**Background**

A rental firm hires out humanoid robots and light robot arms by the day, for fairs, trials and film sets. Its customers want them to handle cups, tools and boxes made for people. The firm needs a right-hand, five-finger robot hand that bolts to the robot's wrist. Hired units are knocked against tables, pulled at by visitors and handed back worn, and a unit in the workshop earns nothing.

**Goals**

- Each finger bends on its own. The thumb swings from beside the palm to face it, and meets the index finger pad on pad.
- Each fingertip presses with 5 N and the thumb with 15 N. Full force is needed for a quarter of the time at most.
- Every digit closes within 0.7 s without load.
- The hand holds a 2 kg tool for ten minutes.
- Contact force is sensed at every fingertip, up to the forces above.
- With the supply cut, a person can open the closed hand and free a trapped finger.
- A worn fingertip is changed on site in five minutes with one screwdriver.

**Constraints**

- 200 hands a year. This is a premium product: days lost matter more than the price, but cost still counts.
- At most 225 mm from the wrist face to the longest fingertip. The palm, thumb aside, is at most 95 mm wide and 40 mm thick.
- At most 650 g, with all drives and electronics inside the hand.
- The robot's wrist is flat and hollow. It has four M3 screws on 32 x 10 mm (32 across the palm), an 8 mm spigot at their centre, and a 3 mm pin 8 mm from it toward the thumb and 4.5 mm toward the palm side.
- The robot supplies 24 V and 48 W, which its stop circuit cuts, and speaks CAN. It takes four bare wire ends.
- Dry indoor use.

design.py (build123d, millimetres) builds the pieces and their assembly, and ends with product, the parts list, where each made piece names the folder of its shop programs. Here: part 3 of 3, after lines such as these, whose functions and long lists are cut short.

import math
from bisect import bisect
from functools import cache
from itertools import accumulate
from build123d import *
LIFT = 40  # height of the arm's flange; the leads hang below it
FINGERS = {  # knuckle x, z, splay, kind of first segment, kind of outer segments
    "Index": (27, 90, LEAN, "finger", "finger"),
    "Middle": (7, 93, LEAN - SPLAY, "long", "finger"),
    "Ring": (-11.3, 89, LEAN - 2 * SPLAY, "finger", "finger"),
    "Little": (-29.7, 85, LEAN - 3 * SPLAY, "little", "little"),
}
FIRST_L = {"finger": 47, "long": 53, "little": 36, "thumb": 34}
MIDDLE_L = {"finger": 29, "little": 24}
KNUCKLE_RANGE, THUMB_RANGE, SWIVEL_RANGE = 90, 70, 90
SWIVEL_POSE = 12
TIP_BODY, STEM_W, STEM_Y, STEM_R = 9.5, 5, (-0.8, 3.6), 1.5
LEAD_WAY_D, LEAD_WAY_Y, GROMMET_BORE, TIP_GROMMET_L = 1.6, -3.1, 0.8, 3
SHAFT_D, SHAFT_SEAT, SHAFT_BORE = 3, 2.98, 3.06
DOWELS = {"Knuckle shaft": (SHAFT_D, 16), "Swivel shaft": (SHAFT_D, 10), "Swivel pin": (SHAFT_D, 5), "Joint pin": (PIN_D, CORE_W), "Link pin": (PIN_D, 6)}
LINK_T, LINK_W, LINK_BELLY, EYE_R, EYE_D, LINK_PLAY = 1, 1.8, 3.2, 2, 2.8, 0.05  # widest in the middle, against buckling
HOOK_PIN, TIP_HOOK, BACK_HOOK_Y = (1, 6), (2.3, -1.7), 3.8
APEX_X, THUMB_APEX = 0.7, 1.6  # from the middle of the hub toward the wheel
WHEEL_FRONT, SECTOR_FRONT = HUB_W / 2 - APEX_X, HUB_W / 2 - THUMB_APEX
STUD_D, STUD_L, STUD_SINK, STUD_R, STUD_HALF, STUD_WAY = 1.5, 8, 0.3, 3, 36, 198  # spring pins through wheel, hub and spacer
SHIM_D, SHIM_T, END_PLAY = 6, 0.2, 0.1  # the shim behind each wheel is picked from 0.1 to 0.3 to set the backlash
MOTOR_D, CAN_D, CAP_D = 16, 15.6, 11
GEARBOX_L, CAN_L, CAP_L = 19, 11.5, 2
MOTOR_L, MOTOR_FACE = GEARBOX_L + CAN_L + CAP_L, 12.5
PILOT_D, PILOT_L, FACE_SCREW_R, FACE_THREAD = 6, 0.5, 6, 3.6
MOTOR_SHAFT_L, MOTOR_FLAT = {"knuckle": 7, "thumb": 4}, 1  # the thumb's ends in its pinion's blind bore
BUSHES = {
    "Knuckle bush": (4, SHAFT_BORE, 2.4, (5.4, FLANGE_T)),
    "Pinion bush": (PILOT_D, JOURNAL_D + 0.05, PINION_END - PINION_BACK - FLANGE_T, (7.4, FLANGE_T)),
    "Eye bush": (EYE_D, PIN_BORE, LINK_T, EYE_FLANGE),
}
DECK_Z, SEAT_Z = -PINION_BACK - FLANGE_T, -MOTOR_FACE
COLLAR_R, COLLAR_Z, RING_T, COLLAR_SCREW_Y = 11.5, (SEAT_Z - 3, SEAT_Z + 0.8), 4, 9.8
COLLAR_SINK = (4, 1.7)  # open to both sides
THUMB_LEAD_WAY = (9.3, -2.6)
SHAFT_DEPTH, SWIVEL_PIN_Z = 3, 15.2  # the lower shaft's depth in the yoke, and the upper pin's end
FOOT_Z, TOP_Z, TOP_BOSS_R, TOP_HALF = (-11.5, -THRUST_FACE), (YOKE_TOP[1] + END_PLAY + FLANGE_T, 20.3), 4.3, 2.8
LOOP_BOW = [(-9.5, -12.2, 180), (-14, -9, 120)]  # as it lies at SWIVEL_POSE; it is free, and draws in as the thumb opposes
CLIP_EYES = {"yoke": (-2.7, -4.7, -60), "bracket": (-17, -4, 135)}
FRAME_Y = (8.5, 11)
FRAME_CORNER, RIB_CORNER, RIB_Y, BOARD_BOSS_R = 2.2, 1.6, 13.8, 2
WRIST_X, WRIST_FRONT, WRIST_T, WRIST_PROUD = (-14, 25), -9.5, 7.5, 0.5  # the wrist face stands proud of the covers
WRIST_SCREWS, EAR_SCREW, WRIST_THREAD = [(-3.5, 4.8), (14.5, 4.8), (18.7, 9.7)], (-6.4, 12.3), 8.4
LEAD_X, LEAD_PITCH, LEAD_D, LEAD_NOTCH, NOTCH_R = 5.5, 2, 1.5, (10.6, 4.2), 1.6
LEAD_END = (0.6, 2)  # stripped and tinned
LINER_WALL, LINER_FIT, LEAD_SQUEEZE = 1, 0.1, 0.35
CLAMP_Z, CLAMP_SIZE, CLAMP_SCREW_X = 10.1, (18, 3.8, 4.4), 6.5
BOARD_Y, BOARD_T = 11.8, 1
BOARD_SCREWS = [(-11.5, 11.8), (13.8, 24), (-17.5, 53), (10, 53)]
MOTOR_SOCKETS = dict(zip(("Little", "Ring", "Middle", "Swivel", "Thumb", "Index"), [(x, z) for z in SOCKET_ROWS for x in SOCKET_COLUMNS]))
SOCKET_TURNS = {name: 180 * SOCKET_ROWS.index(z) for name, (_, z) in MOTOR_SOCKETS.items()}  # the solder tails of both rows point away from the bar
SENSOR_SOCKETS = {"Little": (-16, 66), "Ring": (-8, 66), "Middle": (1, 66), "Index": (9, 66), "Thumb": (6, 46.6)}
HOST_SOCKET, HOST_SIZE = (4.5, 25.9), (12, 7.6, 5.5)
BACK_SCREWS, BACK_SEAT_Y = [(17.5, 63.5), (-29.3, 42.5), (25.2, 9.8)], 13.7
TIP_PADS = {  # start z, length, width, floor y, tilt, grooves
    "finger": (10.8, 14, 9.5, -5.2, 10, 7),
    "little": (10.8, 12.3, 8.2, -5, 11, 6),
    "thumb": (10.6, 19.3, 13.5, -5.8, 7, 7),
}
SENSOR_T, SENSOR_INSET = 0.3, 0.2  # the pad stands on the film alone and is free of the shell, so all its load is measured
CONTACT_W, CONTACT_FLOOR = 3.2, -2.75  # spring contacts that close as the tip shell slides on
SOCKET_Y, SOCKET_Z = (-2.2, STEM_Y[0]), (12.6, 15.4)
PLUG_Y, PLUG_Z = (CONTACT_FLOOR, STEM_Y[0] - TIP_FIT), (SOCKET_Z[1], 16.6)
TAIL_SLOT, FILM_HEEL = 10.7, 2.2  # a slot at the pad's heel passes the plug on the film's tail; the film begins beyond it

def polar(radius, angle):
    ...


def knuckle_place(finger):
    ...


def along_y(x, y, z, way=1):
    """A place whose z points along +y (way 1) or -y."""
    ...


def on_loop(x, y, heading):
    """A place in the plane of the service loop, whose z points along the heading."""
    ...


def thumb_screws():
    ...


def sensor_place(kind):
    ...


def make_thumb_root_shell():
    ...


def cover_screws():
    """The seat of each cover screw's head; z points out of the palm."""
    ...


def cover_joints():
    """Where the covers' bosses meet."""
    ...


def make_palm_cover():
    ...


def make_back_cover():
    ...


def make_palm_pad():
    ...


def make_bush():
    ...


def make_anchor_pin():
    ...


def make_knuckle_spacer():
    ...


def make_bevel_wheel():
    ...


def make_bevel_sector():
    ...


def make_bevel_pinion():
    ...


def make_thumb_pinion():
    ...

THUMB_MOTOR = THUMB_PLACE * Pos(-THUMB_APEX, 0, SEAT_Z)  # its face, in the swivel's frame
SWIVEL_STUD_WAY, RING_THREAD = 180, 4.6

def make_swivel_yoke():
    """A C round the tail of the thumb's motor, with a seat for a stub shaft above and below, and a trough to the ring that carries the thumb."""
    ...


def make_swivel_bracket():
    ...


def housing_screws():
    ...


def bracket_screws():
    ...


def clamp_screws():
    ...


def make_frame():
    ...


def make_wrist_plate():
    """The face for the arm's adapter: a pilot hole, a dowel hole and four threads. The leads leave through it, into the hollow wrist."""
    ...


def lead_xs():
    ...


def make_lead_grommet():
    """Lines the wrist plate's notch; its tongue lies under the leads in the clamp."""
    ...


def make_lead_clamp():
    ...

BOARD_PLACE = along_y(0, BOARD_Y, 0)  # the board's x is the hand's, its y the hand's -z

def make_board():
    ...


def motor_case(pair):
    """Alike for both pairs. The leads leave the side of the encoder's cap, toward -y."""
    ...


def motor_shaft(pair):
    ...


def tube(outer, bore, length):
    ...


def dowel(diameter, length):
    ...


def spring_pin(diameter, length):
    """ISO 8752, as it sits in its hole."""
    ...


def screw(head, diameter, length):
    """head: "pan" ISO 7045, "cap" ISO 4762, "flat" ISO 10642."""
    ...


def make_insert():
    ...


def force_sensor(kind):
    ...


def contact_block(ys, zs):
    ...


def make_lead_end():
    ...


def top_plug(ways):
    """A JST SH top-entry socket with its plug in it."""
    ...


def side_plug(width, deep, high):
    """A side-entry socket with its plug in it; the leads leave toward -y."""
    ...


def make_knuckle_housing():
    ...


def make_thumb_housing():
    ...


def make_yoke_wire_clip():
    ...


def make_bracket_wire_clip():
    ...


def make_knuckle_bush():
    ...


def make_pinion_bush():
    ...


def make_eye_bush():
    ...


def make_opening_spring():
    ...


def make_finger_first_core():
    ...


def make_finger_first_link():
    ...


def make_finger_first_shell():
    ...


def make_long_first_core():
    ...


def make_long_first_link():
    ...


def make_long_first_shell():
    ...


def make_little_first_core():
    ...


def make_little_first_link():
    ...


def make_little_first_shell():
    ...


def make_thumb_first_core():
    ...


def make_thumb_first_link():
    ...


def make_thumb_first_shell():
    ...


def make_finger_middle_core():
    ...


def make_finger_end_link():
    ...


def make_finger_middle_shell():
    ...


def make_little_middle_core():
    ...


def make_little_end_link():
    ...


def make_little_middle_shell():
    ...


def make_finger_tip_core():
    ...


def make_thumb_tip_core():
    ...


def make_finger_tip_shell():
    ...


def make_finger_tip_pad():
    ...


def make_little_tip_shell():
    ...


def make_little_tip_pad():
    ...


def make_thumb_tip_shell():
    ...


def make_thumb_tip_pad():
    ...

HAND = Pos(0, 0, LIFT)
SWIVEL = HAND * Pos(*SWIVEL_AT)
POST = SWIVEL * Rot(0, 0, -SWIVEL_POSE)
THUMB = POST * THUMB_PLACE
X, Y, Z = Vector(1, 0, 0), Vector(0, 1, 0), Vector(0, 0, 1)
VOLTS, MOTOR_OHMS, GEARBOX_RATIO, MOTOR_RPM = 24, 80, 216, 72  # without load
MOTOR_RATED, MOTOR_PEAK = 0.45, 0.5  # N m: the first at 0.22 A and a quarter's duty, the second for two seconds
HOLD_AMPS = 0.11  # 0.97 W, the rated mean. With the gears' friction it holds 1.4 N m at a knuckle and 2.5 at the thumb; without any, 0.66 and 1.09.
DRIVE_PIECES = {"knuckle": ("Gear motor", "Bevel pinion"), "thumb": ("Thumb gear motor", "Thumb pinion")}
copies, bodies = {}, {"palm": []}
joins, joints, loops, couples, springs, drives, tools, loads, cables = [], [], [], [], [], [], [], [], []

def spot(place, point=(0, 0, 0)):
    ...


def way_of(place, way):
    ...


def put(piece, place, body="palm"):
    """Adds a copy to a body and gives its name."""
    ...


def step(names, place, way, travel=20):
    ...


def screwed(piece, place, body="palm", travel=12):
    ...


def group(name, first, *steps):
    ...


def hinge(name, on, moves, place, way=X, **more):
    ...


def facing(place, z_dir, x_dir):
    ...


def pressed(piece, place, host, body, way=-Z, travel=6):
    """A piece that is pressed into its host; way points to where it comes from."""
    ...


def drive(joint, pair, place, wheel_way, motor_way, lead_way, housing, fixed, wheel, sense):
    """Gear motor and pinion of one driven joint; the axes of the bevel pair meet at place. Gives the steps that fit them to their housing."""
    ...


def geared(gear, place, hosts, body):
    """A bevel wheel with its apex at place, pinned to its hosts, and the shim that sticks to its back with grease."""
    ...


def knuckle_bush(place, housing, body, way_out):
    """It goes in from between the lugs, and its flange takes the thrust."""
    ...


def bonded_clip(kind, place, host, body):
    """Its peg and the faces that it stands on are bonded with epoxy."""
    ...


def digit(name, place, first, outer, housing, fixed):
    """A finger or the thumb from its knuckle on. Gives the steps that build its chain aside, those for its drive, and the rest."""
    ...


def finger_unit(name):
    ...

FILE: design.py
def thumb_unit():
    root = "thumb root"
    bracket, yoke, housing = put("Swivel bracket", SWIVEL), put("Swivel yoke", POST, root), put("Thumb housing", THUMB, root)
    hinge("thumb swivel", "palm", root, SWIVEL, -Z, range=[-SWIVEL_POSE, SWIVEL_RANGE - SWIVEL_POSE])
    chain, driving, rest = digit("Thumb", THUMB, "thumb", "thumb", housing, root)
    wheel, wheel_steps = geared("Bevel wheel", facing(POST, -Z, Vector(*polar(1, SWIVEL_STUD_WAY))), [yoke], root)
    bushes = [knuckle_bush(SWIVEL * seat, bracket, "palm", [20, 0, 0]) for seat in (Pos(0, 0, FOOT_Z[1]) * Rot(180, 0, 0), Pos(0, 0, TOP_Z[0]))]
    return [
        *chain, group("thumb drive", housing, *driving),
        group("thumb", yoke, *wheel_steps, step("@thumb drive", THUMB, Z, 40),
              *[screwed("Collar screw", THUMB * Pos(0, way * COLLAR_SCREW_Y, COLLAR_Z[1] - COLLAR_SINK[1]), root, 30) for way in (1, -1)],
              bonded_clip("yoke", POST, yoke, root),
              pressed("Thumb grommet", THUMB * Pos(*THUMB_LEAD_WAY, COLLAR_Z[0] - RING_T), housing, root, Z, 30),
              step(put("Thumb root shell", THUMB, root), THUMB, Z, 50), *[screwed("Root screw", THUMB * seat, root, 8) for seat in thumb_screws()], *rest),
        group("Thumb", bracket, *bushes, *drive("thumb swivel", "knuckle", SWIVEL, -Z, -X, Y, bracket, "palm", wheel, 1), step("@thumb", SWIVEL, X, 30),
              pressed("Swivel shaft", SWIVEL * Pos(0, 0, SHAFT_DEPTH - WHEEL_FRONT - DOWELS["Swivel shaft"][1]), yoke, root, travel=15),
              pressed("Swivel pin", SWIVEL * Pos(0, 0, SWIVEL_PIN_Z), yoke, root, Z, 8), bonded_clip("bracket", SWIVEL, bracket, "palm")),
    ]


def socket_place(name, sensor=False):
    """Finger sensors plug in at the board's upper edge; all else from the palm side, through the frame's window."""
    x, z = (SENSOR_SOCKETS if sensor else MOTOR_SOCKETS).get(name, HOST_SOCKET)
    turn = Rot(0, 0, 0 if sensor else SOCKET_TURNS.get(name, 0))
    return HAND * (along_y(x, BOARD_Y + BOARD_T, z) if sensor and name != "Thumb" else along_y(x, BOARD_Y, z, -1)) * turn


def palm_unit():
    frame, board, back = put("Frame", HAND), put("Board", HAND * BOARD_PLACE), put("Back cover", HAND)
    from_behind = lambda piece, points, y: [screwed(piece, HAND * along_y(x, y, z)) for x, z in points]
    from_palm = lambda piece, points, y: [screwed(piece, HAND * along_y(x, y, z, -1), travel=30) for x, z in points]
    front = [put("Motor plug", socket_place(name)) for name in MOTOR_SOCKETS]
    front += [put("Thumb sensor plug", socket_place("Thumb", True)), put("Host plug", socket_place("Host"))]
    upper = [put("Sensor plug", socket_place(name, True)) for name in FINGERS]
    inserts = [put("Insert", HAND * seat) for seat in cover_joints()]
    cover, pad, grommet = put("Palm cover", HAND), put("Palm pad", HAND), put("Lead grommet", HAND)
    joins.extend([plug, board, "solder"] for plug in front + upper)
    joins.extend([insert, back, "press"] for insert in inserts)  # knurled, and melted in
    joins.extend([[pad, cover, "glue"], [grommet, frame, "glue"]])
    return [
        group("board", board, step(front, HAND, -Y), step(upper, HAND, Y)), group("back", back, *[step(insert, HAND * seat, Z) for insert, seat in zip(inserts, cover_joints())]),
        {"put": [frame]}, step(put("Wrist plate", HAND), HAND, -Y), *from_behind("Wrist screw", WRIST_SCREWS, RIB_Y), *from_behind("Wrist screw", [EAR_SCREW], FRAME_Y[1]),
        step(grommet, HAND, -Z),
        *[step(f"@{name}", HAND, -Y, 40) for name in FINGERS], *from_behind("Housing screw", housing_screws(), FRAME_Y[1]),
        step("@Thumb", HAND, -Y, 40), *from_behind("Bracket screw", bracket_screws(), FRAME_Y[1]),
        step("@board", HAND, Y), *from_behind("Board screw", BOARD_SCREWS, BOARD_Y + BOARD_T),
        step(put("Lead clamp", HAND), HAND, -Y, 30), *from_palm("Clamp screw", clamp_screws(), FRAME_Y[0] - CLAMP_SIZE[1]),
        step("@back", HAND, Y, 30), *from_behind("Back screw", BACK_SCREWS, BACK_SEAT_Y),
        step(cover, HAND, -Y, 40), *[screwed("Cover screw", HAND * seat, travel=30) for seat in cover_screws()], step(pad, HAND, -Y),
    ]


# ---------------------------------------------------------------- wiring
# Rails
#   24 V, 1.5 A peak from the host, whose stop circuit cuts it: red and black wrist leads, host plug J1, fuse F1 (2 A), reverse diode D1
#   3.3 V, 0.2 A     from the converter U2, for the processor U1, the CAN transceiver U3, the encoders and the sensors
#   CAN bus          blue and green wrist leads, J1, U3
# Loads
#   six gear motors  bridges U4 to U9 (3.7 A), plugs J2 to J7, red and black wires; a resistor at each bridge limits it to 0.235 A,
#                    and pull-downs on both its inputs keep it off while the processor is in reset or blank
#   six encoders     3.3 V, ground and two channels to U1, on the same plugs, four further wires
#                    J2 to J7 alike: 1 red and 2 black, the winding; 3 yellow, 3.3 V; 4 white, ground; 5 light blue and 6 ochre, channels A and B
#   five sensors     one green twin lead each, plugs J8 to J12, between ground and an analogue input of U1 with a 10k pull-up: no rail leaves by them
# The hand has no brake, fan or stop button. The controller stops a digit at 20 N on its sensor. Two seconds after a motor has stalled it drops
# to the holding current, which stays on as long as the grip. When the stop circuit cuts the supply, the digits give way and free what they hold.
# A film comes with its plug on its tail. The plug drops through the slot at the pad's heel and is pushed home from the shell's mouth; then the film is stuck down.
# A sensor's lead comes soldered to its tip socket. It is drawn through the tip's grommet and laid into the open slots as the joints are pinned,
# and its contacts go into the plug last. A fingertip, with its pad and film, then comes off by one screw.
# The thumb motor's wires are fine-stranded, in silicone. They cross the swivel in a service loop between two clips, so that they lie still at the motor
# and at the plug. They are pressed one by one through each clip's slit before it is bonded, and a drop of neutral-cure silicone closes the slit.

WIRE_D, TAIL_T = 0.6, 0.15
LANE_X = (LINK_PLAY + LINK_T) / 2  # beside the links
WIRE_COLOURS = ["red", "black", "yellow", "white", "light blue", "#c9a227"]
PLUG_TOP = 6.25


def via(body, place, point, way):
    return body, Vector(spot(place, point)), Vector(way_of(place, way)).normalized()


def cable(diameter, colour, path):
    through = [[body, [round(v, 2) for v in point], [round(v, 3) for v in way]] for body, point, way in path]
    cables.append({"d": diameter, "finish": f"{colour} plastic", "through": through})


def motor_wires(name, path):
    """Six wires that run as a round bundle and fan out at their plug."""
    last = path[0][2]
    side, frames = last.cross(Vector(1, 2, 3)).normalized(), []
    for _, _, way in path:  # the bundle bends without twisting
        side, last = side - (last + way) * (side.dot(way) / (1 + last.dot(way))), way
        frames.append((side, way.cross(side)))
    offsets = [[u * a + v * b for u, v in frames] for a, b in (polar(WIRE_D + 0.05, 60 * k) for k in range(6))]
    row = Vector(way_of(socket_place(name), -X))  # from pin 1 to pin 6
    for k, shifts in enumerate(sorted(offsets, key=lambda shifts: shifts[-1].dot(row))):
        run = [(body, point + shift, way) for (body, point, way), shift in zip(path, shifts)]
        cable(WIRE_D, WIRE_COLOURS[k], [*run, via("palm", socket_place(name), (2.5 - k, 0, PLUG_TOP), -Z)])


def digit_lead(name, place, first, outer, fixed):
    """A sensor's lead from the tip to the back of the housing. It passes each joint close to the axis, so that its length hardly changes."""
    thumb, low = first == "thumb", name.lower()
    x, down, tip = -LANE_X if thumb else LANE_X, (0, 0, -1), f"{low} tip"
    second = place * Pos(0, 0, FIRST_L[first])
    last = second if thumb else second * Pos(0, 0, MIDDLE_L[outer])
    film, floor = last * sensor_place(outer), CONTACT_FLOOR + TAIL_T
    cable(TAIL_T, "black", [via(tip, film, (0, FILM_HEEL, SENSOR_T / 2), -Y), via(tip, last, (0, (floor + TIP_PADS[outer][3] + 2 * SENSOR_T) / 2, SOCKET_Z[0] - 1), Y),
                            via(tip, last, (0, floor, SOCKET_Z[0]), Z), via(tip, last, (0, floor, PLUG_Z[0]), Z)])
    path = [via(tip, last, (0, sum(SOCKET_Y) / 2, SOCKET_Z[0]), (0, -0.2, -1)), via(tip, last, (0, LEAD_WAY_Y, TIP_BODY), (0, -0.15, -1)),
            via(tip, last, (0, LEAD_WAY_Y, TIP_BODY - TIP_GROMMET_L), (0, 0.15, -1)), via(tip, last, (x, -1.3, 4.3), (0, 0.6, -1)), via(tip, last, (x, -1.3, 1.2), (0, -0.3, -1))]
    if not thumb:
        path += [via(f"{low} middle", last, (x, -1.6, -3), down), via(f"{low} middle", second, (x, -1.1, 5.5), down), via(f"{low} middle", second, (x, -1.4, 1), (0, -0.25, -1))]
    return path + [via(f"{low} first", second, (x, -1.6, -3), down), via(f"{low} first", place, (x, -1.6, 6), down),
                   via(fixed, place, (x, 0.4, 2.1), (0, 1, -0.35)), via(fixed, place, (x, 4.2, 1.1), (0, 1, -0.6))]


def wire_up():
    palm = lambda point, way: via("palm", HAND, point, way)
    root = lambda place, point, way: via("thumb root", place, point, way)
    outlet = (0, -CAP_D / 2, CAP_L / 2 - MOTOR_L)
    cable(WIRE_D, "green", [
        *digit_lead("Thumb", THUMB, "thumb", "thumb", "thumb root"), root(THUMB, (0.2, 5.7, -2.4), (0.4, 0.15, -1)), root(THUMB, (5.3, 6.9, -5.9), (1, 0, -0.15)),
        root(THUMB, (9.6, 3.2, -7.4), (0.1, -1, -0.35)), root(THUMB, (*THUMB_LEAD_WAY, COLLAR_Z[1]), -Z), root(THUMB, (*THUMB_LEAD_WAY, COLLAR_Z[0] - RING_T), -Z),
        root(POST, (6, -8.8, 13.5), (-1, 0.1, 0)), root(POST, (-0.8, -6.8, 13.5), (-1, -0.1, 0)), via("palm", SWIVEL, (-10, -8.5, 14), (-1, 0, 0.2)),
        palm((9, -4.5, 40), (-0.2, 0.8, 1)), palm((6.5, 1, 46.2), (-0.2, 1, 0.3)), via("palm", socket_place("Thumb", True), (0, 0, PLUG_TOP), -Z)])
    for name, (_, _, _, first, outer) in FINGERS.items():
        place, socket = HAND * knuckle_place(name), socket_place(name, True)
        cable(WIRE_D, "green", [*digit_lead(name, place, first, outer, "palm"), via("palm", place, (LANE_X, 10.8, -5.5), (0, 0.65, -0.75)),
                                via("palm", place, (LANE_X, 11.9, -10), -Z), via("palm", socket, (0, -4.1, 1.6), Y)])
    start = lambda name: via("palm", HAND * knuckle_place(name) * Pos(APEX_X, 0, SEAT_Z), outlet, -Y)
    motor_wires("Little", [start("Little"), palm((-19.8, -8.3, 41.4), X), palm((-16.65, -5, 40.8), Y)])
    motor_wires("Ring", [start("Ring"), palm((-6, -8.2, 43.3), -Z), palm((-5.3, -5.3, 40.7), Y)])
    motor_wires("Middle", [start("Middle"), palm((9, -8.2, 47), (-0.3, 0, -1)), palm((6.5, -3.5, 41.8), (-0.2, 1, -0.2))])
    motor_wires("Index", [start("Index"), palm((24.8, -8.7, 46.1), -X), palm((15.2, -4, 46.5), (-1, 0.3, 0)), palm((11.1, -3, 42), -Z),
                          palm((7, 0.5, 35.3), (-0.6, 1, 0))])
    motor_wires("Swivel", [via("palm", facing(SWIVEL, X, Z) * Pos(0, 0, SEAT_Z), outlet, -Y), palm((-20.7, 6.5, 25), (-1, 0, 0.4)), palm((-23.8, 2.5, 28.3), (0, -1, 0.7)),
                           palm((-20.5, -2, 33.3), (1, -0.1, 0.7)), palm((-15.7, 1, 35.3), (0.3, 1, 0))])
    loop = [root(POST * on_loop(*CLIP_EYES["yoke"]), (0, 0, 0), Z), *[via("palm", SWIVEL * on_loop(*at), (0, 0, 0), Z) for at in (*LOOP_BOW, CLIP_EYES["bracket"])]]
    motor_wires("Thumb", [root(POST * THUMB_MOTOR, outlet, -Y), root(POST, (-2.9, -2.2, 12), (-0.35, -1, 0.2)), *loop,
                          palm((3, -3.4, 35.4), (-1, 0.25, -0.15)), palm((-3, -0.5, 35), (-0.5, 1, 0.1))])
    ends = {"green": [((4, 7, -11), -Z), ((2.5, 0, -30), (-0.2, -0.2, -1)), ((0.2, -1, LEAD_END[1] - LIFT), -Z)],
            "black": [((8.5, 3, -8.5), (-0.2, -0.5, -1)), ((3.5, -1, -14.2), (-1, -0.1, -0.6)), ((-12.3, 0, -19), -X)],
            "blue": [((10.2, 6, -11), (0.1, -0.3, -1)), ((3.7, -2, -20), (-0.7, -0.2, -0.7)), ((-2.5, -3, -25.1), (-0.7, 0, -0.7))],
            "red": [((14, 7, -6.2), (1, -0.1, -0.6)), ((35, 0, -15), (1, -0.2, -0.5)), ((52, 0, -25.1), (1, 0, -0.6))]}
    for k, (x, (colour, points)) in enumerate(zip(lead_xs(), ends.items())):
        y = FRAME_Y[0] - LINER_WALL - (LEAD_D - LEAD_SQUEEZE) / 2
        cable(LEAD_D, colour, [via("palm", socket_place("Host"), ((k - 1.5) * LEAD_PITCH, -HOST_SIZE[1] / 2 - 2, 3.5), -Y), palm((x, y, 13.5), -Z), palm((x, y, WRIST_T), -Z),
                               palm((x, y - 0.3, 0.5), -Z), *[palm(*point) for point in points]])
        put("Lead end", HAND * Plane(points[-1][0], z_dir=points[-1][1]).location)


# ---------------------------------------------------------------- the product


def made(names, material, finish, **more):
    return {name: {"folder": name.lower().replace(" ", "_"), "material": material, "finish": finish, **more} for name in names}


def thread(diameter, pitch, start, end, male=False):
    return {"male": male, "d": diameter, "pitch": pitch, "from": list(start), "to": list(end)}


def gear_motor(pair):
    sold = (f"planetary gear motor {MOTOR_D} x {MOTOR_L:g}, brushed with an iron core, {VOLTS} V, {MOTOR_OHMS} ohm, three stages {GEARBOX_RATIO}:1, {MOTOR_RPM} rpm, "
            f"{MOTOR_RATED} N m rated at 25% duty, {MOTOR_PEAK} N m peak, {HOLD_AMPS} A continuous, with magnetic encoder, shaft {SHAFT_D} x {MOTOR_SHAFT_L[pair]}")
    unit, holes = DRIVE_PIECES[pair][0], [thread(1.6, 0.35, (0, way * FACE_SCREW_R, 0), (0, way * FACE_SCREW_R, -FACE_THREAD)) for way in (1, -1)]
    return {unit: {"bought": sold, "material": "steel", "finish": "steel", "grams": 26, "threads": holes},
            f"{unit} shaft": {"bought": sold, "material": "steel", "finish": "steel", "grams": 0.5}}


if __name__ == "__main__":
    order = [entry for name in FINGERS for entry in finger_unit(name)] + thumb_unit() + palm_unit()
    wire_up()
    order.append(step(bodies["palm"][-len(lead_xs()):], HAND, -Z))
    assembly = Compound(children=[
        *[place * make_frame() for place in copies["Frame"]],  # Frame
        *[place * make_wrist_plate() for place in copies["Wrist plate"]],  # Wrist plate
        *[place * make_lead_clamp() for place in copies["Lead clamp"]],  # Lead clamp
        *[place * make_lead_grommet() for place in copies["Lead grommet"]],  # Lead grommet
        *[place * make_palm_cover() for place in copies["Palm cover"]],  # Palm cover
        *[place * make_back_cover() for place in copies["Back cover"]],  # Back cover
        *[place * make_palm_pad() for place in copies["Palm pad"]],  # Palm pad
        *[place * make_board() for place in copies["Board"]],  # Board
        *[place * make_knuckle_housing() for place in copies["Knuckle housing"]],  # Knuckle housing
        *[place * make_thumb_housing() for place in copies["Thumb housing"]],  # Thumb housing
        *[place * make_swivel_bracket() for place in copies["Swivel bracket"]],  # Swivel bracket
        *[place * make_swivel_yoke() for place in copies["Swivel yoke"]],  # Swivel yoke
        *[place * make_yoke_wire_clip() for place in copies["Yoke wire clip"]],  # Yoke wire clip
        *[place * make_bracket_wire_clip() for place in copies["Bracket wire clip"]],  # Bracket wire clip
        *[place * make_bevel_wheel() for place in copies["Bevel wheel"]],  # Bevel wheel
        *[place * make_bevel_sector() for place in copies["Bevel sector"]],  # Bevel sector
        *[place * make_bevel_pinion() for place in copies["Bevel pinion"]],  # Bevel pinion
        *[place * make_thumb_pinion() for place in copies["Thumb pinion"]],  # Thumb pinion
        *[place * make_knuckle_spacer() for place in copies["Knuckle spacer"]],  # Knuckle spacer
        *[place * make_bush() for place in copies["Bush"]],  # Bush
        *[place * make_knuckle_bush() for place in copies["Knuckle bush"]],  # Knuckle bush
        *[place * make_pinion_bush() for place in copies["Pinion bush"]],  # Pinion bush
        *[place * make_eye_bush() for place in copies["Eye bush"]],  # Eye bush
        *[place * make_anchor_pin() for place in copies["Anchor pin"]],  # Anchor pin
        *[place * make_opening_spring() for place in copies["Opening spring"]],  # Opening spring
        *[place * make_finger_first_core() for place in copies["Finger first core"]],  # Finger first core
        *[place * make_finger_first_link() for place in copies["Finger first link"]],  # Finger first link
        *[place * make_finger_first_shell() for place in copies["Finger first shell"]],  # Finger first shell
        *[place * make_long_first_core() for place in copies["Long first core"]],  # Long first core
        *[place * make_long_first_link() for place in copies["Long first link"]],  # Long first link
        *[place * make_long_first_shell() for place in copies["Long first shell"]],  # Long first shell
        *[place * make_little_first_core() for place in copies["Little first core"]],  # Little first core
        *[place * make_little_first_link() for place in copies["Little first link"]],  # Little first link
        *[place * make_little_first_shell() for place in copies["Little first shell"]],  # Little first shell
        *[place * make_thumb_first_core() for place in copies["Thumb first core"]],  # Thumb first core
        *[place * make_thumb_first_link() for place in copies["Thumb first link"]],  # Thumb first link
        *[place * make_thumb_first_shell() for place in copies["Thumb first shell"]],  # Thumb first shell
        *[place * make_finger_middle_core() for place in copies["Finger middle core"]],  # Finger middle core
        *[place * make_finger_end_link() for place in copies["Finger end link"]],  # Finger end link
        *[place * make_finger_middle_shell() for place in copies["Finger middle shell"]],  # Finger middle shell
        *[place * make_little_middle_core() for place in copies["Little middle core"]],  # Little middle core
        *[place * make_little_end_link() for place in copies["Little end link"]],  # Little end link
        *[place * make_little_middle_shell() for place in copies["Little middle shell"]],  # Little middle shell
        *[place * make_finger_tip_core() for place in copies["Finger tip core"]],  # Finger tip core
        *[place * make_thumb_tip_core() for place in copies["Thumb tip core"]],  # Thumb tip core
        *[place * make_finger_tip_shell() for place in copies["Finger tip shell"]],  # Finger tip shell
        *[place * make_finger_tip_pad() for place in copies["Finger tip pad"]],  # Finger tip pad
        *[place * make_little_tip_shell() for place in copies["Little tip shell"]],  # Little tip shell
        *[place * make_little_tip_pad() for place in copies["Little tip pad"]],  # Little tip pad
        *[place * make_thumb_tip_shell() for place in copies["Thumb tip shell"]],  # Thumb tip shell
        *[place * make_thumb_tip_pad() for place in copies["Thumb tip pad"]],  # Thumb tip pad
        *[place * make_thumb_root_shell() for place in copies["Thumb root shell"]],  # Thumb root shell
        *[place * motor_case("knuckle") for place in copies["Gear motor"]],  # Gear motor
        *[place * motor_shaft("knuckle") for place in copies["Gear motor shaft"]],  # Gear motor shaft
        *[place * motor_case("thumb") for place in copies["Thumb gear motor"]],  # Thumb gear motor
        *[place * motor_shaft("thumb") for place in copies["Thumb gear motor shaft"]],  # Thumb gear motor shaft
        *[place * dowel(*DOWELS["Knuckle shaft"]) for place in copies["Knuckle shaft"]],  # Knuckle shaft
        *[place * dowel(*DOWELS["Swivel shaft"]) for place in copies["Swivel shaft"]],  # Swivel shaft
        *[place * dowel(*DOWELS["Joint pin"]) for place in copies["Joint pin"]],  # Joint pin
        *[place * dowel(*DOWELS["Swivel pin"]) for place in copies["Swivel pin"]],  # Swivel pin
        *[place * dowel(*DOWELS["Link pin"]) for place in copies["Link pin"]],  # Link pin
        *[place * spring_pin(STUD_D, STUD_L) for place in copies["Wheel pin"]],  # Wheel pin
        *[place * spring_pin(*HOOK_PIN) for place in copies["Hook pin"]],  # Hook pin
        *[place * tube(SHIM_D, SHAFT_BORE, SHIM_T) for place in copies["Wheel shim"]],  # Wheel shim
        *[place * tube(LEAD_WAY_D, GROMMET_BORE, TIP_GROMMET_L) for place in copies["Tip grommet"]],  # Tip grommet
        *[place * tube(LEAD_WAY_D, GROMMET_BORE, COLLAR_Z[1] - COLLAR_Z[0] + RING_T) for place in copies["Thumb grommet"]],  # Thumb grommet
        *[place * screw("pan", 1.6, 4) for place in copies["Shell screw"]],  # Shell screw
        *[place * screw("pan", 1.6, 16) for place in copies["Cover screw"]],  # Cover screw
        *[place * screw("pan", 1.6, 5) for place in copies["Back screw"]],  # Back screw
        *[place * screw("flat", 2, 5) for place in copies["Housing screw"]],  # Housing screw
        *[place * screw("flat", 2, 6) for place in copies["Bracket screw"]],  # Bracket screw
        *[place * screw("flat", 2.5, 10) for place in copies["Wrist screw"]],  # Wrist screw
        *[place * screw("cap", 1.6, 6) for place in copies["Collar screw"]],  # Collar screw
        *[place * screw("pan", 2, 6) for place in copies["Clamp screw"]],  # Clamp screw
        *[place * screw("pan", 2, 4) for place in copies["Board screw"]],  # Board screw
        *[place * screw("cap", 1.6, 5) for place in copies["Motor screw"]],  # Motor screw
        *[place * screw("pan", 1.6, 3) for place in copies["Root screw"]],  # Root screw
        *[place * make_insert() for place in copies["Insert"]],  # Insert
        *[place * force_sensor("finger") for place in copies["Force sensor"]],  # Force sensor
        *[place * force_sensor("little") for place in copies["Little force sensor"]],  # Little force sensor
        *[place * force_sensor("thumb") for place in copies["Thumb force sensor"]],  # Thumb force sensor
        *[place * contact_block(SOCKET_Y, SOCKET_Z) for place in copies["Tip socket"]],  # Tip socket
        *[place * contact_block(PLUG_Y, PLUG_Z) for place in copies["Tip plug"]],  # Tip plug
        *[place * make_lead_end() for place in copies["Lead end"]],  # Lead end
        *[place * top_plug(6) for place in copies["Motor plug"]],  # Motor plug
        *[place * top_plug(2) for place in copies["Thumb sensor plug"]],  # Thumb sensor plug
        *[place * side_plug(4, 4.25, 2.9) for place in copies["Sensor plug"]],  # Sensor plug
        *[place * side_plug(*HOST_SIZE) for place in copies["Host plug"]],  # Host plug
    ])

    named = lambda *endings: [name for name in copies if name.endswith(endings)]
    pieces = {
        **made(["Frame"], "aluminium 7075-T6", "aluminium"),
        **made(["Wrist plate"], "aluminium 6061-T6", "aluminium"),
        **made(named("first core"), "stainless steel 303", "polished stainless steel"),
        **made(named("middle core", "tip core", "housing", "bracket", "yoke"), "aluminium 7075-T6", "polished aluminium"),
        **made(named("shell", "cover"), "PA12", "#dcdcda paint"),
        **made(["Lead clamp", "Lead grommet", *named("wire clip")], "PA12", "white plastic"),
        **made(named("pad"), "rubber NBR", "#2e2e30 rubber"),
        **made(named("link"), "spring steel", "blackened steel"),
        **made(["Bevel wheel", "Bevel pinion", "Thumb pinion"], "case-hardening steel 16MnCr5", "blackened steel"),
        **made(["Bevel sector"], "case-hardening steel 16MnCr5", "steel"),
        **made(["Anchor pin"], "alloy steel 42CrMo4", "steel"),
        **made(["Opening spring"], "spring steel", "steel"),
        **made(["Knuckle spacer"], "brass C260", "brass"),

        **made(["Bush", *BUSHES], "phosphor bronze", "bronze"),
        **made(["Board"], "FR4", "green plastic"),
        **gear_motor("knuckle"), **gear_motor("thumb"),
        **{name: {"bought": f"slotted spring pin ISO 8752 {d} x {length}, heavy duty", "material": "spring steel", "finish": "oiled spring steel", "grams": grams, "flexible": True}
           for name, (d, length), grams in (("Wheel pin", (STUD_D, STUD_L), 0.066), ("Hook pin", HOOK_PIN, 0.022))},
        "Wheel shim": {"bought": f"shim ring {SHAFT_D} x {SHIM_D} x {SHIM_T}, steel, DIN 988", "material": "steel", "finish": "steel", "grams": 0.033},
        **{name: {"bought": f"hardened and ground dowel pin ISO 8734, {d} m6 x {length}", "material": "bearing steel 100Cr6", "finish": "steel"} for name, (d, length) in DOWELS.items()},
        **{name: {"bought": "grommet sleeve, silicone tube 0.8 x 1.6, cut to length", "material": "silicone", "finish": "black rubber"} for name in ("Tip grommet", "Thumb grommet")},
        **{name: {"bought": sold} for name, sold in {  # every screw that goes into aluminium or steel has medium threadlocker
            "Shell screw": "ISO7045 M1.6x4", "Cover screw": "ISO7045 M1.6x16", "Back screw": "ISO7045 M1.6x5", "Clamp screw": "ISO7045 M2x6", "Board screw": "ISO7045 M2x4",
            "Housing screw": "ISO10642 M2x5", "Bracket screw": "ISO10642 M2x6", "Wrist screw": "ISO10642 M2.5x10", "Collar screw": "ISO4762 M1.6x6", "Motor screw": "ISO4762 M1.6x5",
            "Root screw": "ISO7045 M1.6x3", "Insert": "INSERT M1.6x3"}.items()},
        "Lead end": {"bought": "hook-up wire AWG 24, 3.5 A, its end stripped and tinned", "material": "copper", "finish": "tin", "grams": 0.005},
        **{name: {"bought": f"force-sensing resistor film {TIP_PADS[kind][2] - 2 * SENSOR_INSET:g} x {TIP_PADS[kind][1] - FILM_HEEL - SENSOR_INSET:g}, 20 N, adhesive on both faces, "
                            "with an 8 mm tail from its edge", "material": "PET", "finish": "black plastic"}
           for name, kind in (("Force sensor", "finger"), ("Little force sensor", "little"), ("Thumb force sensor", "thumb"))},
        **{name: {"bought": sold, "material": "PA6", "finish": "white plastic", "grams": grams} for name, sold, grams in (
            ("Motor plug", "connector JST SH 6-way, top-entry socket with keyed plug, 1 A", 0.2), ("Thumb sensor plug", "connector JST SH 2-way, top-entry socket with keyed plug, 1 A", 0.1),
            ("Sensor plug", "connector JST SH 2-way, side-entry socket with keyed plug, 1 A", 0.1), ("Host plug", "connector JST PH 4-way, side-entry socket with keyed plug, 2 A", 0.7),
            ("Tip socket", "connector with spring-loaded contacts of 1 mm travel, 2-way, 1.27 pitch, 1 A", 0.03),
            ("Tip plug", "connector with flat target contacts, 2-way, 1.27 pitch, 1 A, fitted to the film's tail by its maker", 0.02))},
    }
    curl = lambda *angles: {f"{name.lower()} knuckle": angle for name, angle in zip([*FINGERS, "Thumb"], angles)}

    product = {
        "name": "Five-finger robot hand", "yearly": 200, "pieces": pieces, "bodies": bodies, "joins": joins, "joints": joints, "loops": loops,
        "couples": couples, "springs": springs, "drives": drives, "tools": tools, "cables": cables, "order": order,
        "stands": False, "mounted": ["Wrist plate-1"], "part_of": "robot arm",
        "show": [
            {"move": curl(88, 88, 88, 88, 0), "seconds": 1.2},
            {"move": curl(0, 0, 88, 88, 0), "seconds": 1.2},
            {"move": {**curl(0, 0, 0, 0, 0), "thumb swivel": 70}, "seconds": 1.2},
            {"move": curl(53, 28, 22, 18, 15), "seconds": 1},
            {"move": {**curl(0, 0, 0, 0, 15), "thumb swivel": 77}, "seconds": 0.8},
            {"move": curl(0, 0, 0, 0, 65), "seconds": 0.8},
            {"move": {**curl(0, 0, 0, 0, 0), "thumb swivel": 0}, "seconds": 1},
        ],
        "spec": {"grams": 520, "volts": VOLTS, "watts": 48, "loads": loads},
    }
